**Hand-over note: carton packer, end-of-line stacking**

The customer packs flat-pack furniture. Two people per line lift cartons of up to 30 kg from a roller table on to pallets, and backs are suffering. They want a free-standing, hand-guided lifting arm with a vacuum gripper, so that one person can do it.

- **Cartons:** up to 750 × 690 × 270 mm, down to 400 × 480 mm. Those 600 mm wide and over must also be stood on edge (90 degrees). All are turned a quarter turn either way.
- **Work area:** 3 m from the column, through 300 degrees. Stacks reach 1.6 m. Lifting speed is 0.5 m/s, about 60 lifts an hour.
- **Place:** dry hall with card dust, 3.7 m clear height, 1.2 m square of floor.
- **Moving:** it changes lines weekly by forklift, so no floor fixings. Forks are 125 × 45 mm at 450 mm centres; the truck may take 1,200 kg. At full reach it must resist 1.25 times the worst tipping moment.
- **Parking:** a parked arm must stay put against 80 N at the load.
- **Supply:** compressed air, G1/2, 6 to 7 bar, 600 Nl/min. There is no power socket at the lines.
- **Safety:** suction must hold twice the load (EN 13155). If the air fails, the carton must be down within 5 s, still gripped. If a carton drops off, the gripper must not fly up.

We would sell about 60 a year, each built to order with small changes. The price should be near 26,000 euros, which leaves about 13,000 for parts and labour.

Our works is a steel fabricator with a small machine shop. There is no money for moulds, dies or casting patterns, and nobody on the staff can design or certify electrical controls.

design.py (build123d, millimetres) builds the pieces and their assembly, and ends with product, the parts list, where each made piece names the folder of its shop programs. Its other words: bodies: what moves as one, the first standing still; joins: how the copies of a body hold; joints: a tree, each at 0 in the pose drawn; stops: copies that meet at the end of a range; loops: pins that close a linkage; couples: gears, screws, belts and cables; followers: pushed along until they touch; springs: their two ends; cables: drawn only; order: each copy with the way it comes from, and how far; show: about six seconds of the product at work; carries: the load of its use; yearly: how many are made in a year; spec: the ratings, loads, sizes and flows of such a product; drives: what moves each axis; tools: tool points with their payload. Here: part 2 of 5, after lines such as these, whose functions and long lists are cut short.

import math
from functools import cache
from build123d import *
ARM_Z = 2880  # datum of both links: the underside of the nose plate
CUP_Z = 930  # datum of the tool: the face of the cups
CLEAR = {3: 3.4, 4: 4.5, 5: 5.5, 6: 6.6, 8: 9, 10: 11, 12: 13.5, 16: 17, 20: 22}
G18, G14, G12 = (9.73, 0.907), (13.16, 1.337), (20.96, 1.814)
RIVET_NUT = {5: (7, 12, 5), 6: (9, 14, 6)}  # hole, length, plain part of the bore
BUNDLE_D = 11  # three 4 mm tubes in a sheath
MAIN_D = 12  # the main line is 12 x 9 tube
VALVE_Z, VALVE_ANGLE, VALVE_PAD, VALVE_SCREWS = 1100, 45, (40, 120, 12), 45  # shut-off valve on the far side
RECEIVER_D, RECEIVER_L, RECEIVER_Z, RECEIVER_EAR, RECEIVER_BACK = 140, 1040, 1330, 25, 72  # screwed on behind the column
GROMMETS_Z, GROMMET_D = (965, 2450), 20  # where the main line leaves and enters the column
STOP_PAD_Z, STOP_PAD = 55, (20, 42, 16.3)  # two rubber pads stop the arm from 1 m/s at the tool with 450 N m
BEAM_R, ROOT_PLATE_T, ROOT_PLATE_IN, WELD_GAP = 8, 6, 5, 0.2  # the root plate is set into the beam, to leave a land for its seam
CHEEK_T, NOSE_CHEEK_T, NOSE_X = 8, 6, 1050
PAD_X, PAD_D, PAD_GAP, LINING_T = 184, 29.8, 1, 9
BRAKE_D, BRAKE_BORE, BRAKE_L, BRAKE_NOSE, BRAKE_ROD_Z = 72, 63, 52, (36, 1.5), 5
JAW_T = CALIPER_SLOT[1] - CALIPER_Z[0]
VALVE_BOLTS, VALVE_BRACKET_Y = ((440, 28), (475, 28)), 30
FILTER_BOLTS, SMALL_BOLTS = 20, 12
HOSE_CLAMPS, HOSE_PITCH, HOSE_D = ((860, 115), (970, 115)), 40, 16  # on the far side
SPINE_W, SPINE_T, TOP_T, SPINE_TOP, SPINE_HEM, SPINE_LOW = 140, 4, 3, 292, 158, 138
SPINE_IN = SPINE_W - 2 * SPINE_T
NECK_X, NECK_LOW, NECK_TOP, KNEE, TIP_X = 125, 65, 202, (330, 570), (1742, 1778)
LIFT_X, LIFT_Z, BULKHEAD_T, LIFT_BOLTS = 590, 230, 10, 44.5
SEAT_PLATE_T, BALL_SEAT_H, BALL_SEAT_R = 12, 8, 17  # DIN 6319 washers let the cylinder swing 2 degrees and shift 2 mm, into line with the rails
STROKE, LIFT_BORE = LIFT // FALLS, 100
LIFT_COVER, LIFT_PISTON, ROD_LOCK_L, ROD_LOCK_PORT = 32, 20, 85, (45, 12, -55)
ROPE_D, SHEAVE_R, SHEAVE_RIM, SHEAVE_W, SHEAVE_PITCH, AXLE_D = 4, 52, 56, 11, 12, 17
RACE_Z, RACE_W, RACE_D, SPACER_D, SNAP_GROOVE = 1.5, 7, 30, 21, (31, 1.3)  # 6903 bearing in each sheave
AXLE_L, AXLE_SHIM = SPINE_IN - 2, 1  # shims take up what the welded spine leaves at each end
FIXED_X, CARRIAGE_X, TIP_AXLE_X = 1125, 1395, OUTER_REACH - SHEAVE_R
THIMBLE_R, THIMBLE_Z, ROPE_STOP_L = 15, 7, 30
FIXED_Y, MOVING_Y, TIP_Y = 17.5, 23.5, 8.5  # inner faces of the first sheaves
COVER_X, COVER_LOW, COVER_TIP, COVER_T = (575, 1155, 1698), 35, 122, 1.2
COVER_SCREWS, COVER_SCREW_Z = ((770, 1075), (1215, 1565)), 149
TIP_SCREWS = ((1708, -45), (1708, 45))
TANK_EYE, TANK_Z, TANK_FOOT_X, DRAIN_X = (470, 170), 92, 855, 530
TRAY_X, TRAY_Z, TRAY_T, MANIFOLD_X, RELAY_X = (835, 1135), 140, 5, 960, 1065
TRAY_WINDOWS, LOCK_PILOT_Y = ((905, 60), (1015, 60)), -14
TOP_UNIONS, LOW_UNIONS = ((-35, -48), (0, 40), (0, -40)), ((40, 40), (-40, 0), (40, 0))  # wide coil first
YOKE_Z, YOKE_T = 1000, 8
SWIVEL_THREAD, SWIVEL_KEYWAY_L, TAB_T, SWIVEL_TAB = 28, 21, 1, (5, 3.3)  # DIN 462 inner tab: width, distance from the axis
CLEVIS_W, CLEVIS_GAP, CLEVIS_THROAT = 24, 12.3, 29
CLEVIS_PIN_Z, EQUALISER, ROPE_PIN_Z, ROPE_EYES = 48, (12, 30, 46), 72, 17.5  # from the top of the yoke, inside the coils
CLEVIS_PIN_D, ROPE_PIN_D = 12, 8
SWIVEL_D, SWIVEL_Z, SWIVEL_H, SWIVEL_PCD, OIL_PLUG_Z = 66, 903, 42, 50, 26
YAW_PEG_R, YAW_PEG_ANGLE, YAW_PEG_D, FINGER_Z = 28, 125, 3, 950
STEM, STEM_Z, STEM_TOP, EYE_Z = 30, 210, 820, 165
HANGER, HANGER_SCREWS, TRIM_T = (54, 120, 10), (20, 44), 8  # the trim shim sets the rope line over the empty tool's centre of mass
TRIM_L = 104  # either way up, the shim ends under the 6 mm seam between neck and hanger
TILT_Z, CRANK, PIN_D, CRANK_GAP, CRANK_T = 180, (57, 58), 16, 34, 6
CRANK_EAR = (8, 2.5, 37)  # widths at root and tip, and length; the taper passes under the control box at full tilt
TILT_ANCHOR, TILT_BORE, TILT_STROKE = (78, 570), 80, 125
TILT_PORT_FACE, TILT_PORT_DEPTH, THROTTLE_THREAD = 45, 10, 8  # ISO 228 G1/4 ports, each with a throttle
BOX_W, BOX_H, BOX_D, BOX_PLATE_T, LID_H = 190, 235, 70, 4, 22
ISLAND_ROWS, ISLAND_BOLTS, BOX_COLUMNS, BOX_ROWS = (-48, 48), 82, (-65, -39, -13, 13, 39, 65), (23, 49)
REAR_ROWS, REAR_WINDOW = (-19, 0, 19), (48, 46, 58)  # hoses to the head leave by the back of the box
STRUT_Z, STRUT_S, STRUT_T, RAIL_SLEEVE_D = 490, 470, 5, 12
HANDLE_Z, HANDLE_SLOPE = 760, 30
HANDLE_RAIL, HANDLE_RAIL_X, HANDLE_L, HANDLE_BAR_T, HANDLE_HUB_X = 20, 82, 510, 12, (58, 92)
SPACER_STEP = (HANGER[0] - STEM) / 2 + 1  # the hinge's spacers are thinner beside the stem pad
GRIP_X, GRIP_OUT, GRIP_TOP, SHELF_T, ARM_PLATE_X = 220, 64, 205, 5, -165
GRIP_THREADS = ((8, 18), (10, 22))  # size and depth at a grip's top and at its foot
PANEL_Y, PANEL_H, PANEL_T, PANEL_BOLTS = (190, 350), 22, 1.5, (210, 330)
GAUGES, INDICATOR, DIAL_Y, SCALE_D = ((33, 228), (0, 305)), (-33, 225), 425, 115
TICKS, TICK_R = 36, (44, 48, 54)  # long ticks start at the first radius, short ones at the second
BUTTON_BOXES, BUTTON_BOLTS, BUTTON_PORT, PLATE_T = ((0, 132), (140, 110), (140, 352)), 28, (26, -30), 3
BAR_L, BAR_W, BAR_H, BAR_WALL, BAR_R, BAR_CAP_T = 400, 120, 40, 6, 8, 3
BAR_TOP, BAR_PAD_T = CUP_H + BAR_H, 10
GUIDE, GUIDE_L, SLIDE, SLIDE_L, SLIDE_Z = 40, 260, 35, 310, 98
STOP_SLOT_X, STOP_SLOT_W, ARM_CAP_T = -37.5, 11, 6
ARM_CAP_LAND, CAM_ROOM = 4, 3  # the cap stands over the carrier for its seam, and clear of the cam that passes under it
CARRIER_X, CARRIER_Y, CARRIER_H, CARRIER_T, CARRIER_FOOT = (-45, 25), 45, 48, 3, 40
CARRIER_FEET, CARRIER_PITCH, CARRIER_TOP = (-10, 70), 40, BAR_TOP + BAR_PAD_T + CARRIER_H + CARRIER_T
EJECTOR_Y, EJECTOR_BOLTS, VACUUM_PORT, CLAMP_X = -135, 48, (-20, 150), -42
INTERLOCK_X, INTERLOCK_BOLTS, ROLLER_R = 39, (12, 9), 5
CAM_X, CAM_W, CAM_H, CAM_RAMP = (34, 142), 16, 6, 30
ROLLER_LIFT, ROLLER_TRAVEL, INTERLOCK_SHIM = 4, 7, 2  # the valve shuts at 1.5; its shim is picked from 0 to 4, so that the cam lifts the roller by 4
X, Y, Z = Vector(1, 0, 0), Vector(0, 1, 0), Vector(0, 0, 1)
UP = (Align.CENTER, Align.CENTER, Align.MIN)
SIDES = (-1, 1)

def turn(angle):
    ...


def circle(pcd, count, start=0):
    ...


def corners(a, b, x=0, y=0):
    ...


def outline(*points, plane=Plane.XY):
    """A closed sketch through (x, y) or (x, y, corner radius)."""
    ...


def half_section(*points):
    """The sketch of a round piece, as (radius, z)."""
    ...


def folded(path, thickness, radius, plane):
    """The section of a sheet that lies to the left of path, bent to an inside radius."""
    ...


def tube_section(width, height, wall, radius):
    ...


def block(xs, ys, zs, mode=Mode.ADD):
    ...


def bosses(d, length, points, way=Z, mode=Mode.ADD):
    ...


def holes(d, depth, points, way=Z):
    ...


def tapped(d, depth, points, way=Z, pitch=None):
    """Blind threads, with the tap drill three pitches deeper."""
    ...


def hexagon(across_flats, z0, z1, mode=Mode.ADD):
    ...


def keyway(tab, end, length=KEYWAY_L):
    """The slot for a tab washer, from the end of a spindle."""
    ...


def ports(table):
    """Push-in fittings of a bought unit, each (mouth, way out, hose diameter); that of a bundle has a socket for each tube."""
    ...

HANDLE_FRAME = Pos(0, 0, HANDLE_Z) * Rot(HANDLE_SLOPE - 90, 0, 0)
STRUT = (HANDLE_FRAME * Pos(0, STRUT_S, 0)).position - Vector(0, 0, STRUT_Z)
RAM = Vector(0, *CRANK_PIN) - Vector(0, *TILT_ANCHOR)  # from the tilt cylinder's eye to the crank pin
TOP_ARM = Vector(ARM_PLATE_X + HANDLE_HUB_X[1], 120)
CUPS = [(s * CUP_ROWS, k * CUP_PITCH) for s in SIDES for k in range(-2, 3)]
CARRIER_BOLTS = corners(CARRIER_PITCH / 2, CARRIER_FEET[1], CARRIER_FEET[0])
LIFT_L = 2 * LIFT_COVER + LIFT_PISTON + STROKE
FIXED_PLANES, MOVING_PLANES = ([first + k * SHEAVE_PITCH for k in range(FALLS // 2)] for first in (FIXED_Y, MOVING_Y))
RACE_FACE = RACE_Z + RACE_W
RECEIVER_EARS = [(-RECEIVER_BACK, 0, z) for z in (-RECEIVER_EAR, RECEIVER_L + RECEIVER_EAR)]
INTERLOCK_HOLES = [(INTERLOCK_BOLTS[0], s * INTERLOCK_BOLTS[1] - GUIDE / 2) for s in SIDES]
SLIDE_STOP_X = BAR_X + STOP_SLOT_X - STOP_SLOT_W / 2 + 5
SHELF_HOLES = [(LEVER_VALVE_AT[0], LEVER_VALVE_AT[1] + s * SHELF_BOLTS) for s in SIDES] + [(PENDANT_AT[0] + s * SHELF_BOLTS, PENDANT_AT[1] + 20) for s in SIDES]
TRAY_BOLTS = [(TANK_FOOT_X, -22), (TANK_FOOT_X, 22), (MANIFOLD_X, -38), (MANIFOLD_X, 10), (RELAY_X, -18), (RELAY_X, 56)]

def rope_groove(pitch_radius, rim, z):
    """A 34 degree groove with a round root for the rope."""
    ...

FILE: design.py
@cache
def make_rope_thimble():
    bore, hub, rim, low, high = AXLE_D / 2 + 0.05, SPACER_D / 2, THIMBLE_R + 2, THIMBLE_Z - 3.5, THIMBLE_Z + 3.5
    length = AXLE_L / 2 - 0.3 - FIXED_PLANES[-1] - RACE_FACE
    with BuildPart() as thimble:  # leads the rope's dead end down to its stop under the valve tray
        revolve(half_section((bore, 0), (hub, 0), (hub, low), (rim, low), (rim, high), (hub, high), (hub, length), (bore, length)))
        revolve(rope_groove(THIMBLE_R, rim, THIMBLE_Z), mode=Mode.SUBTRACT)
    return thimble.part


def sleeve(bore, outside, length):
    return half_section((bore / 2 + 0.3, 0), (outside / 2, 0), (outside / 2, length), (bore / 2 + 0.3, length), (bore / 2, length - 0.3), (bore / 2, 0.3))


@cache
def make_sheave_spacer():
    with BuildPart() as spacer:
        revolve(sleeve(AXLE_D + 0.5, SPACER_D, SHEAVE_PITCH - RACE_W))
    return spacer.part


@cache
def make_tip_spacer():
    with BuildPart() as spacer:
        revolve(sleeve(AXLE_D + 0.5, SPACER_D, AXLE_L / 2 - 0.3 - TIP_Y - RACE_FACE))
    return spacer.part


def cover_section(height, plane, skin=0):
    half = SPINE_W / 2 + COVER_T + skin
    return folded([(-half, height), (-half, -skin), (half, -skin), (half, height)], COVER_T + 2 * skin, 1.5 - skin, plane)


@cache
def make_deep_cover():
    with BuildPart() as cover:
        extrude(cover_section(SPINE_HEM - COVER_LOW, Plane.YZ), COVER_X[1] - COVER_X[0] - 0.5)
        holes(5, 2 * SPINE_W, [(x - COVER_X[0], -SPINE_W, COVER_SCREW_Z - COVER_LOW) for x in COVER_SCREWS[0]], Y)
    return cover.part


@cache
def make_taper_cover():
    length, rise, height = COVER_X[2] - COVER_X[1], COVER_TIP - COVER_LOW, SPINE_HEM - COVER_LOW
    along = Vector(length, 0, rise).normalized()
    lip = along.cross(Y) * 4
    with BuildPart() as cover:
        extrude(cover_section(height + 5, Plane(along, x_dir=Y, z_dir=along)), math.hypot(length, rise) - 1)
        extrude(outline((0.4, -10), (0.4, height), (length + lip.X, height), (length + lip.X, rise + lip.Z), (length + 30, rise + lip.Z), (length + 30, height + 120),
                        (-40, height + 120), (-40, -10), plane=Plane.XZ), SPINE_W, both=True, mode=Mode.SUBTRACT)
        holes(5, 2 * SPINE_W, [(x - COVER_X[1], -SPINE_W, COVER_SCREW_Z - COVER_LOW) for x in COVER_SCREWS[1]], Y)
    return cover.part


@cache
def make_tip_cover():
    with BuildPart() as cover:
        extrude(folded([(TIP_X[0] - 45, SPINE_TOP), (TIP_X[0], SPINE_TOP), (TIP_X[1], SPINE_HEM)], COVER_T, 1.5, Plane.XZ), SPINE_W / 2, both=True)
        holes(CLEAR[3], COVER_T, [(*p, SPINE_TOP) for p in TIP_SCREWS])
    return cover.part


# ---------------------------------------------------------------- swivel and stem


@cache
def make_rope_yoke():
    with BuildPart() as plate:  # inside the coils
        extrude(outline((-58, -16, 10), (-14, -38, 12), (14, -38, 12), (58, -16, 10), (58, 58, 18), (20, 58, 15), (-58, 16, 10)), YOKE_T)
        holes(12.5, YOKE_T, [(0, 0)])
        holes(16, YOKE_T, LOW_UNIONS[:1])
        holes(12, YOKE_T, LOW_UNIONS[1:])
    return plate.part


@cache
def make_equaliser():
    """Rocks in the clevis, so that both ropes share the load; their eyes swing across that on its upper pin."""
    thickness, width, height = EQUALISER
    with BuildPart() as link:
        block((-thickness / 2, thickness / 2), (-width / 2, width / 2), (-14, height - 14))
        holes(CLEVIS_PIN_D, thickness, [(-thickness / 2, 0, 0)], X)
        holes(ROPE_PIN_D, width, [(0, -width / 2, ROPE_PIN_Z - CLEVIS_PIN_Z)], Y)
    return link.part


@cache
def make_clevis():
    """Screwed tight on the swivel pin. Wherever it stops, the rim of a washer that is keyed to the pin is bent up against its square foot."""
    half, gap, top = CLEVIS_W / 2, CLEVIS_GAP / 2, CLEVIS_PIN_Z + 14
    with BuildPart() as clevis:
        block((-half, half), (-half, half), (TAB_T, top))
        block((-gap, gap), (-half, half), (CLEVIS_THROAT, top), Mode.SUBTRACT)
        holes(CLEVIS_GAP, CLEVIS_W, [(0, -half, CLEVIS_THROAT)], Y)
        holes(12, CLEVIS_THROAT, [(0, 0)])  # M12
        holes(CLEVIS_PIN_D, CLEVIS_W, [(-half, 0, CLEVIS_PIN_Z)], X)
    return clevis.part


@cache
def make_swivel_pin():
    r, head, end = AXLE_D / 2 - 0.02, SWIVEL_Z + 8 - YOKE_Z, SWIVEL_THREAD
    with BuildPart() as pin:  # M12 on top; the head carries the thrust bearing
        revolve(half_section((0, end), (5, end), (6, end - 1), (6, 0), (r - 0.5, 0), (r, -0.5), (r, head), (14, head), (14, head - 4.5), (13.5, head - 5), (0, head - 5)))
        extrude(keyway(SWIVEL_TAB, end, -SWIVEL_KEYWAY_L), 5, mode=Mode.SUBTRACT)
        holes(YAW_PEG_D - 0.03, AXLE_D, [(-AXLE_D / 2, 0, FINGER_Z - YOKE_Z)], X)
    return pin.part


@cache
def make_swivel_housing():
    r = SWIVEL_D / 2
    with BuildPart() as housing:  # seats for a 51103 thrust bearing and a bush
        revolve(half_section((15.6, 0), (r - 1, 0), (r, 1), (r, SWIVEL_H - 3), (r - 3, SWIVEL_H), (11, SWIVEL_H), (10.5, SWIVEL_H - 0.5), (10.5, 17), (15.1, 17), (15.1, 0.5)))
        tapped(6, 14, circle(SWIVEL_PCD, 4))
        holes(YAW_PEG_D - 0.03, 8, [(*circle(2 * YAW_PEG_R, 1, YAW_PEG_ANGLE)[0], SWIVEL_H)], -Z)
        holes(6, 8, [(0, r - 8, OIL_PLUG_Z)], Y)  # M6 plug over the oil way to the bush
        holes(5, r, [(0, 0, OIL_PLUG_Z)], Y)
    return housing.part


@cache
def make_stem_neck():
    r, low = SWIVEL_D / 2, STEM_TOP - SWIVEL_Z
    with BuildPart() as neck:
        revolve(half_section((0, 2), (14.5, 2), (15.05, 1.5), (15.05, 0), (r, 0), (r, -7), (r - 1, -8), (14, -8), (14, low), (0, low)))
        holes(CLEAR[6], 8, circle(SWIVEL_PCD, 4), -Z)
    return neck.part


def hanger_outline(hole, length=HANGER[1]):
    with BuildSketch() as sketch:
        RectangleRounded(HANGER[0], length, 5)
        with Locations(*corners(*HANGER_SCREWS)):
            Circle(hole / 2, mode=Mode.SUBTRACT)
    return sketch.sketch


@cache
def make_hanger():
    with BuildPart() as plate:
        extrude(hanger_outline(CLEAR[6]), HANGER[2])
    return plate.part


@cache
def make_trim_shim():
    with BuildPart() as shim:
        extrude(hanger_outline(CLEAR[6], TRIM_L), TRIM_T)
    return shim.part


@cache
def make_stem_pad():
    with BuildPart() as pad:  # M6
        extrude(hanger_outline(6), HANGER[2])
    return pad.part


@cache
def make_stem():
    with BuildPart() as tube:
        extrude(tube_section(STEM, STEM, 3, 4), STEM_TOP - STEM_Z)
        holes(10.5, STEM, [(-STEM / 2, 0, HANDLE_Z - STEM_Z)], X)
    return tube.part


@cache
def make_stem_eye():
    with BuildPart() as eye:
        Box(STEM, STEM, STEM_Z - EYE_Z, align=UP)
        holes(PIN_D + 4, STEM, [(-STEM / 2, 0, TILT_Z - EYE_Z)], X)  # for two flanged bushes
    return eye.part


@cache
def make_cylinder_lug():
    y = TILT_ANCHOR[0]
    with BuildPart() as lug:
        extrude(outline((-9, -18), (y + 20, -18, 17), (y + 20, 18, 17), (8, 50, 5), (-9, 50)), CHEEK_T)
        holes(PIN_D, CHEEK_T, [(y, 0)])
    return lug.part


@cache
def make_box_plate():
    with BuildPart() as plate:
        with BuildSketch():
            RectangleRounded(BOX_W - 6, 184, 8)
            with Locations(*[(s * REAR_WINDOW[0], 0) for s in SIDES]):
                RectangleRounded(REAR_WINDOW[1], 158, 4, mode=Mode.SUBTRACT)
        extrude(amount=BOX_PLATE_T)
        holes(5, BOX_PLATE_T, corners(ISLAND_BOLTS, ISLAND_ROWS[1]))
    return plate.part


@cache
def make_strut_post():
    length = HANDLE_RAIL_X - HANDLE_RAIL / 2 - STRUT_T - STEM / 2
    with BuildPart() as post:
        revolve(half_section((0, 0), (9, 0), (9, length - 0.5), (8.5, length), (0, length)))
        tapped(8, 14, [(0, 0, length)], -Z)
    return post.part


@cache
def make_strut():
    with BuildPart() as strut:
        with BuildSketch():
            with Locations((STRUT.length / 2, 0)):
                SlotCenterToCenter(STRUT.length, 22)
        extrude(amount=STRUT_T)
        holes(CLEAR[8], STRUT_T, [(0, 0), (STRUT.length, 0)])
    return strut.part


# ---------------------------------------------------------------- handle and panel


@cache
def make_handle_spacer():
    length, step = HANDLE_HUB_X[0] - STEM / 2, SPACER_STEP
    with BuildPart() as spacer:
        revolve(half_section((5.25, 0), (14, 0), (14, step), (27, step), (28, step + 1), (28, length - 1), (27, length), (5.25, length)))
    return spacer.part


@cache
def make_handle_hub():
    with BuildPart() as hub:
        Box(STEM, STEM, HANDLE_HUB_X[1] - HANDLE_HUB_X[0], align=UP)
        holes(10.5, HANDLE_HUB_X[1], [(0, 0)])
    return hub.part


@cache
def make_handle_rail():
    half = HANDLE_RAIL / 2
    with BuildPart() as rail:
        extrude(Plane.ZX.offset(STEM / 2) * tube_section(HANDLE_RAIL, HANDLE_RAIL, 2.5, 3), HANDLE_L - STEM / 2)
        holes(RIVET_NUT[5][0], 2.5, [(0, y, half) for y in PANEL_BOLTS], -Z)
        holes(RAIL_SLEEVE_D + 0.2, HANDLE_RAIL, [(-half, STRUT_S, 0)], X)
    return rail.part


@cache
def make_rail_sleeve():
    with BuildPart() as tube:  # takes the squeeze of the strut bolt
        Cylinder(RAIL_SLEEVE_D / 2, HANDLE_RAIL, align=UP)
        holes(CLEAR[8], HANDLE_RAIL, [(0, 0)])
    return tube.part


@cache
def make_handle_bar():
    """Widest at the rails, where the welds soften it and the free grip bends and twists it most."""
    half = [(112, -26, 30), (GRIP_X + 38, GRIP_OUT - 2, 12), (GRIP_X + 20, GRIP_OUT + 30, 12), (80, 30, 60)]
    with BuildPart() as bar:
        extrude(outline(*half, *[(-x, *rest) for x, *rest in half[::-1]]), HANDLE_BAR_T)
        holes(CLEAR[10], HANDLE_BAR_T, [(s * GRIP_X, GRIP_OUT) for s in SIDES])
    return bar.part


@cache
def make_grip_bar():
    length = HANDLE_L - GRIP_TOP
    with BuildPart() as bar:
        revolve(half_section((0, 0), (10, 0), (11, 1), (11, length - 1), (10, length), (0, length)))
        tapped(*GRIP_THREADS[0], [(0, 0)])
        tapped(*GRIP_THREADS[1], [(0, 0, length)], -Z)
    return bar.part


@cache
def make_shelf():
    rail = -HANDLE_RAIL_X - HANDLE_RAIL / 2
    with BuildPart() as shelf:
        extrude(outline((rail, -14), (rail, 78, 10), (-150, 135, 20), (-280, 135, 25), (-280, 25, 25), (-170, -14, 20)), SHELF_T)
        holes(CLEAR[8], SHELF_T, [(-GRIP_X, GRIP_OUT)])
        holes(CLEAR[5], SHELF_T, SHELF_HOLES)
    return shelf.part


@cache
def make_top_arm():
    mitre = 4 * TOP_ARM.Y / TOP_ARM.X
    with BuildPart() as arm:
        extrude(outline((mitre, 4), (-mitre, -4), (TOP_ARM.length - mitre, -4), (TOP_ARM.length + mitre, 4)), 20, both=True)
    return arm.part


@cache
def make_arm_plate():
    """Stands on the shelf and turns out over the pendant as its guard."""
    foot = [(HANDLE_FRAME * Pos(0, GRIP_TOP - SHELF_T, z)).position for z in (20, 128)]
    top = HANDLE_Z + 2
    with BuildPart() as plate:
        extrude(folded([(0, foot[0].Z), (0, top), (-85, top)], 4, 4, Plane.XZ.offset(-foot[1].Y)), foot[1].Y - foot[0].Y)
        extrude(outline((foot[0].Y, foot[0].Z), (foot[1].Y, foot[0].Z), (foot[1].Y, foot[1].Z), plane=Plane.YZ), -4, mode=Mode.SUBTRACT)
    return plate.part


@cache
def make_button_plate():
    with BuildPart() as plate:
        with BuildSketch():
            RectangleRounded(112, 88, 5)
        extrude(amount=PLATE_T)
        holes(CLEAR[5], PLATE_T, [(12 + s * BUTTON_BOLTS, 0) for s in SIDES])
        holes(19, PLATE_T, [(12 + BUTTON_PORT[0], BUTTON_PORT[1])])
    return plate.part


@cache
def make_cross_plate():
    with BuildPart() as plate:
        Box(2 * HANDLE_RAIL_X - HANDLE_RAIL, 40, PLATE_T, align=UP)
        holes(CLEAR[5], PLATE_T, [(s * BUTTON_BOLTS, 0) for s in SIDES])
    return plate.part


@cache
def make_dial_plate():
    half = HANDLE_RAIL_X - HANDLE_RAIL / 2
    with BuildPart() as plate:
        block((-half + 28, half - 28), (PANEL_Y[1] + 5 - DIAL_Y, HANDLE_L - DIAL_Y), (0, PLATE_T))
        block((-half, half), (PANEL_Y[1] + 5 - DIAL_Y, -20), (0, PLATE_T))
        holes(30.5, PLATE_T, [(0, 0)])
    return plate.part


@cache
def make_dial_scale():
    with BuildPart() as disc:
        Cylinder(SCALE_D / 2, 2, align=UP)
        holes(30.5, 2, [(0, 0)])
        for k in range(TICKS):
            with Locations(turn(360 * k / TICKS)):
                block((TICK_R[k % 3 > 0], TICK_R[2]), (-0.15, 0.15), (1.7, 2), Mode.SUBTRACT)
    return disc.part


@cache
def make_gauge_panel():
    wing, side = HANDLE_RAIL_X + HANDLE_RAIL / 2, HANDLE_RAIL_X - HANDLE_RAIL / 2 - 1
    path = [(-wing, 0), (PANEL_T - side, 0), (PANEL_T - side, PANEL_H - PANEL_T), (side - PANEL_T, PANEL_H - PANEL_T), (side - PANEL_T, 0), (wing, 0)]
    with BuildPart() as panel:
        extrude(folded(path, PANEL_T, 1.5, Plane.XZ.offset(-PANEL_Y[1])), PANEL_Y[1] - PANEL_Y[0])
        holes(50.5, PANEL_H, GAUGES)
        holes(22.5, PANEL_H, [INDICATOR])  # IEC 60947-5-1 panel hole
        holes(CLEAR[5], PANEL_T, [(s * HANDLE_RAIL_X, y) for s in SIDES for y in PANEL_BOLTS])
    return panel.part


# ---------------------------------------------------------------- cradle and suction bars


@cache
def make_crank():
    """Straddles both guide tubes, and is welded across their tops and down their outer walls."""
    root, tip, length = CRANK_EAR
    low, side = SLIDE_Z + GUIDE / 2 - TILT_Z, GUIDE + WELD_GAP
    ear = [(side, low, 2), (side, low - length), (side + tip, low - length, 1), (side + root, low, 20)]
    with BuildPart() as crank:
        extrude(outline(*[(-p[0], *p[1:]) for p in ear[::-1]], *ear,
                        (35, -5, 20), (CRANK[0] + 29, CRANK[1] + 2, 17), (CRANK[0] + 2, CRANK[1] + 29, 17), (-20, 10, 18)), CRANK_T)
        holes(PIN_D, CRANK_T, [(0, 0), CRANK])
    return crank.part


@cache
def make_pin(grip):
    r = PIN_D / 2 - 0.025
    with BuildPart() as pin:  # groove for a DIN 6799 clip
        revolve(half_section((0, -4), (10.5, -4), (11, -3.5), (11, 0), (r, 0), (r, grip), (6, grip), (6, grip + 1.35), (r, grip + 1.35), (r, grip + 3.7), (r - 0.8, grip + 4.5), (0, grip + 4.5)))
    return pin.part


@cache
def make_eye_spacer():
    with BuildPart() as spacer:
        revolve(sleeve(PIN_D + 0.5, 22, 6.3))
    return spacer.part


@cache
def make_guide_tube():
    with BuildPart() as tube:
        extrude(Plane.YZ * tube_section(GUIDE, GUIDE, 2, 3), GUIDE_L / 2, both=True)
        holes(CLEAR[8], 2, [(CLAMP_X, 0, GUIDE / 2)], -Z)
        with BuildSketch(Plane.XY.offset(-GUIDE / 2)):
            SlotCenterPoint((GUIDE_L / 2, 0), (STOP_SLOT_X, 0), STOP_SLOT_W)  # for the stop screw
        extrude(amount=2, mode=Mode.SUBTRACT)
    return tube.part


@cache
def make_clamp_boss():
    with BuildPart() as boss:  # M8
        revolve(half_section((4, 0), (9, 0), (9, 9.5), (8.5, 10), (4, 10)))
    return boss.part


@cache
def make_interlock_cam():
    ramp = CAM_H / math.tan(math.radians(CAM_RAMP))
    with BuildPart() as cam:
        extrude(outline((CAM_X[0], 0), (CAM_X[1], 0), (CAM_X[1] - ramp, CAM_H), (CAM_X[0], CAM_H), plane=Plane.XZ), CAM_W / 2, both=True)
    return cam.part


@cache
def make_interlock_shim():
    with BuildPart() as shim:
        with Locations((INTERLOCK_BOLTS[0] + 3, -GUIDE / 2)):
            Box(20, 30, INTERLOCK_SHIM, align=UP)
        holes(CLEAR[4], INTERLOCK_SHIM, INTERLOCK_HOLES)
    return shim.part


@cache
def make_slide_arm():
    with BuildPart() as tube:
        extrude(Plane.YZ.offset(CARRIER_X[0]) * tube_section(SLIDE, SLIDE, 2.5, 4), SLIDE_L)
        holes(RIVET_NUT[6][0], 2.5, [(SLIDE_STOP_X, 0, -SLIDE / 2)])
    return tube.part


@cache
def make_carrier():
    back, front = -CARRIER_Y, CARRIER_Y
    path = [(back - CARRIER_FOOT, 0), (back, 0), (back, CARRIER_H), (front, CARRIER_H), (front, 0), (front + CARRIER_FOOT, 0)]
    with BuildPart() as carrier:
        extrude(folded(path, CARRIER_T, 3, Plane.YZ.offset(CARRIER_X[0])), CARRIER_X[1] - CARRIER_X[0])
        holes(CLEAR[6], CARRIER_T, CARRIER_BOLTS)
        holes(4, CARRIER_T, [(*p, CARRIER_H) for p in INTERLOCK_HOLES])  # M4
    return carrier.part


@cache
def make_arm_cap():
    """Closes the slide arm and is welded along the carrier's whole edge, from foot to foot; the other arm passes through the notch."""
    side, toe, top = CARRIER_Y + CARRIER_T, CARRIER_Y + CARRIER_FOOT, CARRIER_TOP + ARM_CAP_LAND - BAR_TOP
    low, instep = SLIDE_Z - GUIDE / 2 - BAR_TOP, BAR_PAD_T + CARRIER_T + ARM_CAP_LAND
    notch = SLIDE_Z + GUIDE / 2 + CAM_H + CAM_ROOM - BAR_TOP
    half = [(side, low, 2), (side + ARM_CAP_LAND, BAR_PAD_T), (toe, BAR_PAD_T), (toe, instep, 2), (side, instep, 20), (side, top, 6)]
    with BuildPart() as cap:
        extrude(outline((1, low, 2), *half, *[(-p[0], *p[1:]) for p in half[::-1]], (-GUIDE - 1, low, 2), (-GUIDE - 1, notch, 6), (1, notch, 6)), ARM_CAP_T)
    return cap.part


@cache
def make_suction_bar():
    """A closed tube that is the vacuum manifold of its ten cups."""
    top = BAR_H / 2
    with BuildPart() as bar:
        extrude(Plane.XZ * tube_section(BAR_W, BAR_H, BAR_WALL, BAR_R), BAR_L / 2 - BAR_CAP_T, both=True)
        holes(G14[0], BAR_WALL, [(*p, -top) for p in CUPS])  # ISO 228 G1/4
        holes(G14[0], BAR_WALL, [(*VACUUM_PORT, top)], -Z)
    return bar.part


@cache
def make_carrier_pad():
    with BuildPart() as pad:  # keeps the M6 threads out of the vacuum
        Box(CARRIER_X[1] - CARRIER_X[0], 30, BAR_PAD_T, align=UP)
        holes(6, BAR_PAD_T, [(s * CARRIER_PITCH / 2, 0) for s in SIDES])
    return pad.part


@cache
def make_ejector_pad():
    with BuildPart() as pad:
        Box(2 * EJECTOR_BOLTS + 16, 30, BAR_PAD_T, align=UP)
        holes(6, BAR_PAD_T, [(s * EJECTOR_BOLTS, 0) for s in SIDES])
    return pad.part


@cache
def make_bar_cap():
    with BuildPart() as cap:
        with BuildSketch():
            RectangleRounded(BAR_W, BAR_H, BAR_R)
        extrude(amount=BAR_CAP_T)
    return cap.part


# ---------------------------------------------------------------- standard parts

SOCKET_HEAD = {5: (8.5, 4), 6: (10, 5), 8: (13, 6), 10: (16, 8), 12: (18, 10), 16: (24, 14)}  # diameter, key
BUTTON_HEAD = {3: (5.7, 1.65, 2), 4: (7.6, 2.2, 2.5), 5: (9.5, 2.75, 3), 6: (10.5, 3.3, 4), 8: (14, 4.4, 5), 10: (17.5, 5.5, 6)}  # diameter, height, key
HEXAGON = {6: (10, 4, 5.2), 8: (13, 5.3, 6.8), 10: (16, 6.4, 8.4), 12: (18, 7.5, 10.8), 16: (24, 10, 14.8), 20: (30, 12.5, 18)}  # flats, head, nut
WASHER = {6: (6.4, 18, 1.6), 10: (10.5, 20, 2), 16: (17, 30, 3), 20: (21, 37, 3)}


@cache
def make_screw(standard, d, length):
    tip = min(0.6, 0.12 * d)
    with BuildPart() as screw:
        revolve(half_section((0, 0), (d / 2, 0), (d / 2, tip - length), (d / 2 - tip, -length), (0, -length)))
        if standard == "ISO4017":
            hexagon(HEXAGON[d][0], 0, HEXAGON[d][1])
        elif standard == "ISO4762":
            head, key = SOCKET_HEAD[d]
            revolve(half_section((0, 0), (head / 2, 0), (head / 2, 0.9 * d), (head / 2 - 0.09 * d, d), (0, d)))
            hexagon(key, 0.45 * d, d, Mode.SUBTRACT)
        else:
            head, high, key = BUTTON_HEAD[d]
            revolve(half_section((0, 0), (head / 2, 0), (head / 2, 0.15 * high), (0.45 * head, 0.4 * high), (0.21 * head, high), (0, high)))
            hexagon(key, 0.4 * high, high, Mode.SUBTRACT)
    return screw.part


@cache
def make_shoulder_screw(d, length):
    """ISO 7379, with a thread two millimetres smaller than its shoulder."""
    head, r, end = SOCKET_HEAD[d][0] / 2, d / 2 - 0.02, -length - d - 3
    with BuildPart() as screw:
        revolve(half_section((0, 0.7 * d), (head - 0.6, 0.7 * d), (head, 0.7 * d - 0.6), (head, 0), (r, 0), (r, -length), (d / 2 - 1, -length), (d / 2 - 1, end + 0.6), (d / 2 - 1.6, end), (0, end)))
        hexagon(d / 2, 0.3 * d, 0.7 * d, Mode.SUBTRACT)
    return screw.part


@cache
def make_ball_seat():
    with BuildPart() as seat:  # DIN 6319 D; its cone is drawn as the ball that it bears
        Cylinder(12, 5, align=UP)
        with Locations((0, 0, 2 + BALL_SEAT_R)):
            Sphere(BALL_SEAT_R, mode=Mode.SUBTRACT)
        holes(14.2, 5, [(0, 0)])
    return seat.part


@cache
def make_ball_washer():
    with BuildPart() as washer:  # DIN 6319 C
        Cylinder(12, BALL_SEAT_H, align=UP)
        with Locations((0, 0, 2 + BALL_SEAT_R)):
            Sphere(BALL_SEAT_R, mode=Mode.INTERSECT)
        holes(13, BALL_SEAT_H, [(0, 0)])
    return washer.part


@cache
def make_stop_pad():
    with BuildPart() as pad:
        Box(*STOP_PAD, align=UP)
    return pad.part


@cache
def make_nut(standard, d):
    flats, _, high = HEXAGON[d]
    with BuildPart() as nut:
        hexagon(flats, 0, d / 2 if standard == "ISO4035" else high)
        if standard == "ISO7040":
            revolve(half_section((0, high), (0.47 * flats, high), (0.4 * flats, high + 0.3 * d), (0, high + 0.3 * d)))
        holes(d, 2 * d, [(0, 0)])
    return nut.part


@cache
def make_ring(bore, outside, width):
    """Washers, bushes, rings of bearings and sleeves."""
    with BuildPart() as ring:
        Cylinder(outside / 2, width, align=UP)
        holes(bore, width, [(0, 0)])
    return ring.part


@cache
def make_dowel(d, length):
    r, lead_in = d / 2, d / 10
    with BuildPart() as dowel:
        revolve(half_section((0, 0), (r - lead_in, 0), (r, lead_in), (r, length - lead_in), (r - lead_in, length), (0, length)))
    return dowel.part


@cache
def make_clip():
    with BuildPart() as clip:
        Cylinder(11.5, 1.3, align=UP)
        holes(12, 1.3, [(0, 0)])
        block((0, 12), (-5.2, 5.2), (0, 1.3), Mode.SUBTRACT)
    return clip.part


@cache
def make_o_ring(bore, cord):
    with BuildPart() as ring:
        Torus((bore + cord) / 2, cord / 2)
    return ring.part


@cache
def make_snap_ring():
    with BuildPart() as ring:
        Cylinder(SNAP_GROOVE[0] / 2, 1.2, align=UP)
        holes(SNAP_GROOVE[0] - 3.5, 1.2, [(0, 0)])
        block((0, RACE_D), (-3, 3), (0, 1.2), Mode.SUBTRACT)
    return ring.part


@cache
def make_tab_washer(bore, outside, thickness, tab, slot):
    with BuildPart() as washer:  # only the outer tab that is bent against the nut is drawn
        Cylinder(outside / 2, thickness, align=UP)
        holes(bore, thickness, [(0, 0)])
        block((tab[1], bore / 2 + 1), (-tab[0] / 2, tab[0] / 2), (0, thickness))
        block((slot + 0.1, slot + 0.1 + thickness), (-3.4, 3.4), (0, thickness + 5))
    return washer.part


@cache
def make_rivet_nut(d):
    outside, length, plain = RIVET_NUT[d]
    with BuildPart() as nut:  # its flush head and the collar that is upset behind the wall are left out
        bosses(outside, length, [(0, 0)], -Z)
        holes(d, length, [(0, 0)], -Z)
        holes(d + 0.5, plain, [(0, 0)], -Z)
    return nut.part

@cache
def make_edge_trim():
    height = SPINE_LOW - COVER_LOW - 8
    with BuildPart() as trim:  # keeps the hoses off the edge of the cover
        extrude(cover_section(height, Plane.YZ.offset(-2), skin=1), 8)
        extrude(cover_section(height, Plane.YZ), 6, mode=Mode.SUBTRACT)
    return trim.part


def raceway(bearing, z):
    return bearing[1] / 2 - 8.5 + 5 * z / bearing[4]


@cache
def make_bearing_cup(bearing):
    r, width = bearing[1] / 2, bearing[4]
    with BuildPart() as cup:
        revolve(half_section((raceway(bearing, 0), 0), (r, 0), (r, width), (raceway(bearing, width), width)))
    return cup.part


@cache
def make_bearing_cone(bearing, corner=0):
    bore, outside, width, cone, cup = bearing
    low = width - cone
    with BuildPart() as ring:
        revolve(half_section((bore / 2, low), (raceway(bearing, low) - 0.03, low), (raceway(bearing, cup) - 0.03, cup), (outside / 2 - 11, width), (bore / 2, width)))
        if corner:
            fillet(ring.edges().group_by(Axis.Z)[-1].sort_by(SortBy.RADIUS)[0], corner)
    return ring.part


@cache
def make_lip_seal(bore, outside, width):
    r = bore / 2
    with BuildPart() as seal:
        revolve(half_section((outside / 2, 0), (outside / 2, width), (r + 1, width), (r, 2), (r + 3, 2), (r + 4, width - 2.5), (outside / 2 - 2.5, width - 2.5), (outside / 2 - 2.5, 0)))
    return seal.part


@cache
def make_slotted_nut(bore, outside, width):
    with BuildPart() as nut:
        Cylinder(outside / 2, width, align=UP)
        holes(bore, width, [(0, 0)])
        with PolarLocations(outside / 2, 4):
            Box(6, 7, width, align=UP, mode=Mode.SUBTRACT)
    return nut.part


@cache
def make_flanged_bush():
    with BuildPart() as bush:
        revolve(half_section((8.02, 1.8), (13, 1.8), (13, 0), (10, 0), (10, -13), (8.02, -13)))
    return bush.part


@cache
def make_levelling_foot():
    with BuildPart() as foot:
        revolve(half_section((0, 0), (26, 0), (26, 4), (12, 11), (10, 11), (10, 129), (9, 130), (0, 130)))
        hexagon(24, 11, 21)
    return foot.part


# ---------------------------------------------------------------- cylinders, valves and hoses

COUPLING_PORTS = {"inside": ((0, 0, -26), -Z, MAIN_D)}
FITTING_PORTS = {"out": ((0, 0, 22), Z, MAIN_D)}
ELBOW_PORTS = {"out": ((32, 0, 28), X, MAIN_D)}
UNION_PORTS = {"out": ((26, 0, -24), X, 10)}
BRAKE_PORTS = {"in": ((BRAKE_D / 2 + 14, 0, -29), X, 6)}
BRAKE_VALVE_PORTS = {"in": ((52, 0, 15), X, 6), "out": ((-52, 0, 15), -X, 6)}
SHUT_OFF_PORTS = {"in": ((0, -69, 28), -Y, MAIN_D), "out": ((0, 69, 28), Y, MAIN_D)}
RECEIVER_PORTS = {"in": ((0, 30, -14), -Z, MAIN_D), "out": ((-10, 0, RECEIVER_L + 14), Z, MAIN_D)}
WHISTLE_PORTS = {"in": ((14, 44, 27), Y, MAIN_D), "out": ((-14, 44, 10), Y, MAIN_D)}
FILTER_PORTS = {"in": ((-46, 18, 31), -X, MAIN_D), "out": ((72, 0, 31), X, 16)}
TEE_PORTS = {"in": ((36, 0, 18), X, 16), "out": ((0, 0, 48), Z, 6)}
MANIFOLD_PORTS = {"supply": ((-34, -55, -19), -X, 16), "pilot": ((-34, -55, -46), -X, 16), "tank": ((-34, 0, -48), -X, 12), "brake": ((0, 36, -45), Y, 6),
                  "relay": ((34, 5, -40), X, 12), "tool": ((34, -54, -40), X, 10), "signal": ((34, -37, -20), X, 6), "lock": ((0, LOCK_PILOT_Y, 10), Z, 6),
                  "rod lock": ((34, 12, -14), X, 6), "balance": ((34, -16, -20), X, 6)}
RELAY_PORTS = {"in": ((-44, 5, -40), -X, 12), "out": ((-44, 50, -18), -X, 12), "pilot": ((44, 38, -25), X, 6), "tap": ((-44, -16, -20), -X, 6)}
LOCK_PORTS = {"in": ((46, 0, -15), X, 12), "pilot": ((46, -20, -15), X, 6), "cylinder": ((46, 20, -10), X, 6)}
RELEASE_PORTS = {"in": ((0, 0, -27), -Z, 6), "sense": ((-28, 0, -10), -X, 6)}
TANK_PORTS = {"in": ((844, 0, TANK_Z), X, 12)}
TILT_PORTS = [(TILT_PORT_FACE, 0, z) for z in (43, 103 + TILT_STROKE)]  # rear and front
THROTTLE_PORTS = {"in": ((30, 0, 14), X, 8)}
TOP_HOSES = {(-65, 0): BUNDLE_D, (-39, 0): 6, (-13, 0): 6, (13, 0): 6, (39, 0): BUNDLE_D, (65, 0): BUNDLE_D,
             (-65, 1): BUNDLE_D, (-39, 1): BUNDLE_D, (-13, 1): 6, (13, 1): 10, (39, 1): BUNDLE_D, (65, 1): BUNDLE_D}  # by column and row
REAR_HOSES = {(-60, 0): 8, (-36, 0): BUNDLE_D, (36, 0): BUNDLE_D, (60, 0): 8, (-60, 1): 6, (36, 1): 8, (60, 1): 6, (-36, 2): 6, (60, 2): 8}
ISLAND_LINKS = {"air": (0, 10), "vacuum signals": (-39, BUNDLE_D), "tilt signals": (39, BUNDLE_D)}  # between the two islands: place and diameter
ISLAND_PORTS = {**{name: ((x, -38, 20), -Y, d) for name, (x, d) in ISLAND_LINKS.items()}, **{(x, row): ((x, 38, BOX_ROWS[row] - 3), Y, d) for (x, row), d in TOP_HOSES.items()}}
HEAD_ISLAND_PORTS = {**{name: ((x, 38, 20), Y, d) for name, (x, d) in ISLAND_LINKS.items()}, **{(x, row): ((x, REAR_ROWS[row], -13), -Z, d) for (x, row), d in REAR_HOSES.items()}}
GAUGE_PORTS = {"in": ((9, 0, -32), X, 6)}
REGULATOR_PORTS = {"in": ((40, 0, -30), X, BUNDLE_D)}
BUTTON_PORTS = {"in": ((*BUTTON_PORT, -14), -Z, BUNDLE_D)}
PENDANT_PORTS = {"in": ((0, -52, 35), -Y, BUNDLE_D)}
LEVER_PORTS = {"in": ((0, 52, 25), Y, BUNDLE_D)}
THUMB_PORTS = {"in": ((0, -32, 15), -Y, BUNDLE_D)}
INTERLOCK_PORTS = {"in": ((0, 0, 50), Z, BUNDLE_D)}
EJECTOR_PORTS = {"air": ((0, 0, 127), Z, 8), "vacuum": ((-42, 0, 35), -X, 10)}
VACUUM_PORTS = {"out": ((0, 0, 56), Z, 10), "line": ((26, 0, 30), X, 6)}


@cache
def make_air_coupling():
    with BuildPart() as coupling:
        revolve(half_section((0, -12), (G12[0] / 2, -12), (G12[0] / 2, 0), (8, 0), (8, 18), (6.5, 20), (6.5, 25), (8, 26), (7, 36), (0, 36)))
        hexagon(27, 0, 9)
        ports(COUPLING_PORTS)
        holes(10, 62, [(0, 0, -26)])
    return coupling.part


@cache
def make_straight_fitting():
    with BuildPart() as fitting:
        bosses(G14[0], 8, [(0, 0)], -Z)
        hexagon(19, 0, 8)
        ports(FITTING_PORTS)
        holes(9, 30, [(0, 0, -8)])
    return fitting.part


@cache
def make_elbow_fitting():
    with BuildPart() as fitting:
        bosses(G12[0], 10, [(0, 0)], -Z)
        hexagon(24, 0, 14)
        bosses(20, 24, [(0, 0, 14)])
        bosses(14, 18, [(0, 0, 28)], X)
        ports(ELBOW_PORTS)
        holes(11, 44, [(0, 0, -10)])
        holes(9, 32, [(0, 0, 28)], X)
    return fitting.part


@cache
def make_union(thread, hose):
    with BuildPart() as union:
        bosses(thread, 20, [(0, 0)], -Z)
        hexagon(thread + 3, 0, 6)
        bosses(thread - 1, 4, [(0, 0, 6)])
        holes(hose, 12, [(0, 0, -2)])
        holes(hose - 2, 18, [(0, 0, -20)])
    return union.part


@cache
def make_elbow_union():
    with BuildPart() as union:
        bosses(16, 40, [(0, 0, -34)])
        hexagon(19, -YOKE_T - 6, -YOKE_T)
        bosses(13, 12, [(0, 0, -24)], X)
        ports(UNION_PORTS)
        holes(10, 12, [(0, 0, -2)])
        holes(8, 26, [(0, 0, -28)])
        holes(7, 26, [(0, 0, -24)], X)
    return union.part


@cache
def make_brake_barrel():
    """Air ahead of the piston holds it back against its springs. Its nose screws into the caliper and guides the pad."""
    r, wall = BRAKE_D / 2, (BRAKE_D + BRAKE_BORE) / 4
    with BuildPart() as barrel:  # the springs, the second stage and the swivel of its port are left out
        revolve(half_section((0, JAW_T), (BRAKE_NOSE[0] / 2, JAW_T), (BRAKE_NOSE[0] / 2, 0), (r - 1, 0), (r, -1), (r, 8 - BRAKE_L), (r - 2, 6 - BRAKE_L), (0, 6 - BRAKE_L)))
        hexagon(30, -BRAKE_L, 6 - BRAKE_L)
        holes(PAD_D + 0.2, JAW_T, [(0, 0, BRAKE_ROD_Z - 2)])
        holes(BRAKE_BORE, 18, [(0, 0, -24)])
        holes(52, 18, [(0, 0, -42)])
        holes(12.1, 12, [(0, 0, -7)])
        ports(BRAKE_PORTS)
        holes(4, 18, [BRAKE_PORTS["in"][0]], -X)
        holes(2.5, 23, [(wall, 0, -30)])
        holes(2, 5, [(wall, 0, -8.5)], -X)
        holes(2, 14, [(0, r, -36)], -Y)  # vent of the spring side
    return barrel.part


@cache
def make_brake_rod():
    with BuildPart() as rod:
        revolve(half_section((0, -24), (BRAKE_BORE / 2 - 0.05, -24), (BRAKE_BORE / 2 - 0.05, -11), (6, -11), (6, BRAKE_ROD_Z), (4, BRAKE_ROD_Z), (4, BRAKE_ROD_Z + 9), (0, BRAKE_ROD_Z + 9)))
    return rod.part


@cache
def make_lift_barrel():
    cover, tube = LIFT_COVER, LIFT_L - 2 * LIFT_COVER
    with BuildPart() as barrel:  # bore 100, screws on the square of ISO 15552
        with BuildSketch(Plane.YZ, Plane.YZ.offset(cover + tube)):
            RectangleRounded(110, 110, 10)
        extrude(amount=cover)
        bosses(LIFT_BORE + 6, tube, [(cover, 0, 0)], X)
        bosses(8, tube, [(cover, *p) for p in corners(LIFT_BOLTS, LIFT_BOLTS)], X)  # tie rods
        bosses(55, 4, [(LIFT_L, 0, 0)], X)
        holes(30, 6, [(0, 0, 0)], X)
        holes(LIFT_BORE, tube, [(cover, 0, 0)], X)
        holes(25.1, cover + 4, [(cover + tube, 0, 0)], X)
        holes(10, 20, [(x, *p) for x in (0, LIFT_L - 20) for p in corners(LIFT_BOLTS, LIFT_BOLTS)], X)
        holes(G12[0], 14, [(cover / 2, 0, -55)])
        holes(12, 35, [(cover / 2, 0, -55)])
        holes(12, cover - 10, [(10, 0, -25)], X)
        holes(8, 35, [(LIFT_L - cover / 2, 0, -55)])  # breather of the rod side
        holes(8, cover - 10, [(LIFT_L - 10, 0, -25)], -X)
    return barrel.part


@cache
def make_rod_lock():
    with BuildPart() as lock:  # its collet and springs are left out
        with BuildSketch(Plane.YZ):
            RectangleRounded(110, 110, 10)
        extrude(amount=ROD_LOCK_L)
        holes(55.1, 5, [(0, 0, 0)], X)
        holes(25.2, ROD_LOCK_L, [(0, 0, 0)], X)
        holes(CLEAR[10], ROD_LOCK_L, [(0, *p) for p in corners(LIFT_BOLTS, LIFT_BOLTS)], X)
        holes(17, 10, [(ROD_LOCK_L, *p) for p in corners(LIFT_BOLTS, LIFT_BOLTS)], -X)
        holes(G18[0], 9, [ROD_LOCK_PORT])
    return lock.part


@cache
def make_release_valve():
    with BuildPart() as valve:
        bosses(G18[0], 7, [(0, 0)])
        block((-14, 14), (-14, 14), (-19, 0))
        bosses(14, 20, [(0, 14, -10)], Y)  # silencer of the quick exhaust
        ports(RELEASE_PORTS)
    return valve.part


@cache
def make_lift_rod():
    """Along z from the carriage's rear face."""
    piston = LIFT_X + LIFT_COVER + STROKE / 2 - (CARRIAGE_X - 55)
    with BuildPart() as rod:
        revolve(half_section((0, piston), (LIFT_BORE / 2 - 0.05, piston), (LIFT_BORE / 2 - 0.05, piston + LIFT_PISTON), (12.5, piston + LIFT_PISTON), (12.5, 0), (10, 0), (10, 26), (0, 26)))
    return rod.part


@cache
def make_tilt_barrel():
    r, end = TILT_BORE / 2, 88 + TILT_STROKE
    with BuildPart() as barrel:
        revolve(half_section((0, 28), (r, 28), (r + 3, 31), (r + 3, end + 27), (r, end + 30), (20, end + 30), (20, end + 42), (12.55, end + 42), (12.55, end),
                             (r, end), (r, 58), (0, 58)))
        extrude(outline((-16, 30), (-16, -16, 15), (16, -16, 15), (16, 30), plane=Plane.YZ), STEM / 2 - 0.2, both=True)
        holes(PIN_D + 0.03, STEM, [(-STEM / 2, 0, 0)], X)
        bosses(20, 5, TILT_PORTS, -X)
        holes(G14[0], TILT_PORT_DEPTH, TILT_PORTS, -X)
        holes(6, 18, TILT_PORTS, -X)
        for mouth, inward in zip(TILT_PORTS, (Z, -Z)):
            holes(4, 22, [(31, 0, mouth[2])], inward)
    return barrel.part


@cache
def make_tilt_throttle():
    """Air goes freely into the cylinder, and leaves it past a needle. The body swivels on its hollow screw."""
    mouth, way, _ = THROTTLE_PORTS["in"]
    with BuildPart() as throttle:  # the needle and its non-return seal are left out
        bosses(G14[0], THROTTLE_THREAD, [(0, 0)], -Z)
        bosses(19, 22, [(0, 0)])
        hexagon(17, 22, 28)
        hexagon(10, 28, 31)  # lock nut of the needle
        bosses(6, 5, [(0, 0, 31)])
        bosses(11, mouth[0], [mouth], -way)
        ports(THROTTLE_PORTS)
        holes(6, 26, [(0, 0, -THROTTLE_THREAD)])
        holes(5, mouth[0], [mouth], -way)
    return throttle.part


@cache
def make_tilt_rod():
    eye = RAM.length
    with BuildPart() as rod:
        revolve(half_section((0, 58), (TILT_BORE / 2 - 0.05, 58), (TILT_BORE / 2 - 0.05, 88), (12.5, 88), (12.5, eye - 60), (10, eye - 60), (10, eye - 14), (0, eye - 14)))
        hexagon(22, eye - 64, eye - 40)
        bosses(40, 21, [(-10.5, 0, eye)], X)
        holes(PIN_D + 0.03, 21, [(-10.5, 0, eye)], X)
    return rod.part


@cache
def make_brake_valve():
    with BuildPart() as valve:
        block((-38, 38), (-22, 22), (0, 30))
        holes(5, 12, [(s * (VALVE_BOLTS[1][0] - VALVE_BOLTS[0][0]) / 2, 0) for s in SIDES])
        bosses(12, 50, [(28, -22, 15)], -Y)  # exhaust silencer
        ports(BRAKE_VALVE_PORTS)
    return valve.part


@cache
def make_shut_off_valve():
    with BuildPart() as valve:
        block((-28, 28), (-55, 55), (0, 40))
        bosses(44, 10, [(0, 0, 40)])
        block((-7, 7), (-28, 28), (50, 68))  # handle
        holes(8, 14, [(-7, -18, 59)], X)  # for a padlock
        bosses(24, 36, [(28, 0, 20)], X)  # exhaust silencer
        holes(CLEAR[5], 40, [(0, s * VALVE_SCREWS) for s in SIDES])
        ports(SHUT_OFF_PORTS)
    return valve.part


@cache
def make_receiver():
    r, top, back = RECEIVER_D / 2, RECEIVER_L, -RECEIVER_BACK
    with BuildPart() as tank:
        revolve(half_section((0, 0), (r, 0, 28), (r, top, 28), (0, top)))
        for zs in ((-RECEIVER_EAR - 20, 60), (top - 60, top + RECEIVER_EAR + 20)):
            block((back, back + 6), (-20, 20), zs)
        revolve(half_section((0, 8), (r - 3, 8, 25), (r - 3, top - 8, 25), (0, top - 8)), mode=Mode.SUBTRACT)
        bosses(18, 36, [(0, -24)], -Z)  # drain cock
        block((8, 14), (-28, -20), (-52, -16))  # its handle
        bosses(32, 8, [(22, 0, top)])  # inspection plug
        ports(RECEIVER_PORTS)
        for mouth, way, _ in RECEIVER_PORTS.values():
            holes(9, 24, [mouth], -way)
        holes(CLEAR[8], 6, RECEIVER_EARS, X)
    return tank.part


@cache
def make_grommet():
    r, bore = GROMMET_D / 2 + 0.2, MAIN_D / 2 + 1.5
    with BuildPart() as grommet:  # its inner lip is left out
        revolve(half_section((bore, 2), (r + 3, 2), (r + 3, 0), (r, 0), (r, -10), (bore, -10)))
    return grommet.part


@cache
def make_whistle_valve():
    with BuildPart() as valve:
        block((-30, 30), (-30, 30), (0, 36))
        bosses(18, 30, [(0, -16, 36)])
        holes(10, 24, [(0, -16, 42)])
        holes(CLEAR[5], 36, [(s * SMALL_BOLTS, 0) for s in SIDES])
        ports(WHISTLE_PORTS)
    return valve.part


@cache
def make_pilot_tee():
    with BuildPart() as tee:
        block((-22, 22), (-20, 20), (0, 36))
        holes(CLEAR[5], 36, [(s * SMALL_BOLTS, 0) for s in SIDES])
        ports(TEE_PORTS)
    return tee.part


@cache
def make_hose_clamp(pitch, height):
    with BuildPart() as clamp:
        block((-15, 15), (-pitch / 2 - 12, pitch / 2 + 12), (0, height))
        holes(HOSE_D + 0.4, 30, [(-15, s * pitch / 2, math.ceil(height / 2)) for s in SIDES], X)
        holes(CLEAR[6], height, [(0, 0)])
    return clamp.part


@cache
def make_filter_regulator():
    with BuildPart() as unit:
        block((-32, 32), (-40, 35), (0, 60))
        bosses(56, 95, [(0, -40, 31)], -Y)  # bowl
        bosses(40, 8, [(0, -135, 31)], -Y)
        bosses(18, 42, [(0, -143, 31)], -Y)  # drain
        bosses(44, 60, [(0, 35, 31)], Y)  # knob
        bosses(28, 14, [(0, -20, 60)])  # gauge
        bosses(27, 26, [(32, 0, 31)], X)  # outlet adaptor
        holes(CLEAR[6], 60, [(s * FILTER_BOLTS, 0) for s in SIDES])
        ports(FILTER_PORTS)
    return unit.part


@cache
def make_reservoir():
    (x, z), foot = TANK_EYE, TRAY_Z - 4
    with BuildPart() as tank:
        revolve(outline((430, 0), (430, 45, 30), (830, 45, 30), (830, 0), plane=Plane.XY.offset(TANK_Z)), Axis((0, 0, TANK_Z), X))
        block((x - 9, x + 9), (-20, 20), (TANK_Z, z))
        bosses(22, AXLE_L, [(x, -AXLE_L / 2, z)], Y)
        block((790, TANK_FOOT_X + 12), (-32, 32), (foot, TRAY_Z))
        block((790, 826), (-3, 3), (TANK_Z, foot))
        bosses(14, 10, [(DRAIN_X, 0, TANK_Z - 53)])  # condensate drain, ahead of the cover
        ports(TANK_PORTS)
        revolve(outline((433, 0), (433, 42, 27), (827, 42, 27), (827, 0), plane=Plane.XY.offset(TANK_Z)), Axis((0, 0, TANK_Z), X), mode=Mode.SUBTRACT)
        holes(9, 20, [(825, 0, TANK_Z)], X)
        holes(12.5, SPINE_IN, [(x, -SPINE_IN / 2, z)], Y)
        holes(CLEAR[5], 4, [(*p, foot) for p in TRAY_BOLTS[:2]])
    return tank.part


@cache
def make_manifold():
    with BuildPart() as manifold:
        block((-20, 20), (-65, 24), (-60, 0))
        for y in (-54, -23, -5):  # failure valve, brake valve and rod lock valve
            block((-30, 30), (y - 8, y + 8), (-92, -60))
        holes(CLEAR[5], 60, [(0, y) for _, y in TRAY_BOLTS[2:4]], -Z)
        ports(MANIFOLD_PORTS)
    return manifold.part


@cache
def make_relay_valve():
    with BuildPart() as valve:
        block((-30, 30), (-26, 64), (-60, 0))
        bosses(30, 34, [(0, 19, -60)], -Z)  # silencer
        holes(CLEAR[5], 60, [(0, y) for _, y in TRAY_BOLTS[4:]], -Z)
        holes(G18[0], 9, [(30, 0, -40)], -X)
        ports(RELAY_PORTS)
    return valve.part


@cache
def make_overload_valve():
    with BuildPart() as valve:
        bosses(G18[0], 7, [(0, 0)], -Z)
        hexagon(14, 0, 7)
        bosses(13, 24, [(0, 0, 7)])
        holes(4, 13, [(-6.5, 0, 14)], X)
        holes(4, 21, [(0, 0, -7)])
    return valve.part


@cache
def make_lock_valve():
    with BuildPart() as valve:
        bosses(G12[0], 11, [(0, 0)])
        block((-15, 32), (-28, 28), (-30, 0))
        ports(LOCK_PORTS)
    return valve.part


@cache
def make_rope_terminal():
    with BuildPart() as terminal:
        bosses(17, 4.6, [(0, -2.3, 0)], Y)
        block((-3.5, 3.5), (-2.3, 2.3), (0, 14))
        revolve(half_section((0, 12), (2.3, 12), (3.75, 16), (3.75, 48), (ROPE_D / 2, 48), (ROPE_D / 2, 18), (0, 18)))
        holes(8.2, 4.6, [(0, -2.3, 0)], Y)
    return terminal.part


@cache
def make_rope_stop():
    with BuildPart() as stop:
        hexagon(12, 0, 10)
        bosses(12, ROPE_STOP_L - 10, [(0, 0, 10)])
        holes(ROPE_D, ROPE_STOP_L, [(0, 0)])
    return stop.part


def coil(d, top, low, turns):
    """A hose coil between two unions, in pairs of arcs; turns are (degrees from the top union, radius, height above the yoke).
    Its bore is left out"""
    start, height = math.degrees(math.atan2(top[1], top[0])), ARM_Z + SPINE_HEM - CUP_Z - YOKE_Z - YOKE_T
    points = [Vector(*top, height - 8)]
    for a, b in zip(turns, turns[1:]):
        count = round((b[0] - a[0]) / 90)
        for k in range(count + (b == turns[-1])):
            angle, radius, z = (u + (v - u) * k / count for u, v in zip(a, b))
            points.append(Vector(radius, 0, z).rotate(Axis.Z, start - angle))
    points.append(Vector(*low, 12))
    ways = [-Z, *[((b - a).normalized() + (c - b).normalized()).normalized() for a, b, c in zip(points, points[1:], points[2:])], -Z]
    with BuildPart() as hose:
        with BuildLine() as path:
            Line((*top, height + 2), points[0])
            for a, b, u, v in zip(points, points[1:], ways, ways[1:]):
                lean = (b - a).dot(u + v)
                arm = (b - a).length ** 2 / (lean + math.sqrt(lean ** 2 + 2 * (1 - u.dot(v)) * (b - a).length ** 2))
                joint = (a + b + (u - v) * arm) / 2
                TangentArc(a, joint, tangent=u)
                TangentArc(b, joint, tangent=-v)
            Line(points[-1], (*low, -2))
        with BuildSketch(Plane((*top, height + 2), z_dir=-Z)):
            Circle(d / 2)
        sweep(path=path.wire())
    return hose.part


@cache
def make_wide_coil():
    return coil(10, TOP_UNIONS[0], LOW_UNIONS[0], [(41, 72, 1036), (221, 140, 1072), (401, 72, 985), (761, 78, 672), (1121, 82, 412), (1481, 88, 237),
                                                   (1841, 92, 150), (2201, 92, 104), (2561, 96, 68), (2921, 104, 44), (3020, 84, 40)])


@cache
def make_thin_coil():
    return coil(6, TOP_UNIONS[1], LOW_UNIONS[1], [(50, 40, 1040), (1490, 38, 520), (2570, 38, 230), (3290, 40, 110), (3820, 40, 45)])


# ---------------------------------------------------------------- controls and grippers

LID_BOLTS = corners(BOX_W / 2 - 10, BOX_H / 2 - 10)


def box_shell(depth, floor):
    with BuildPart() as shell:
        with BuildSketch():
            RectangleRounded(BOX_W, BOX_H, 11)
        extrude(amount=depth)
        with BuildSketch(Plane.XY.offset(floor)):
            RectangleRounded(BOX_W - 6, BOX_H - 6, 8)
        extrude(amount=depth - 3, mode=Mode.SUBTRACT)
        bosses(17, depth, LID_BOLTS)
    return shell.part
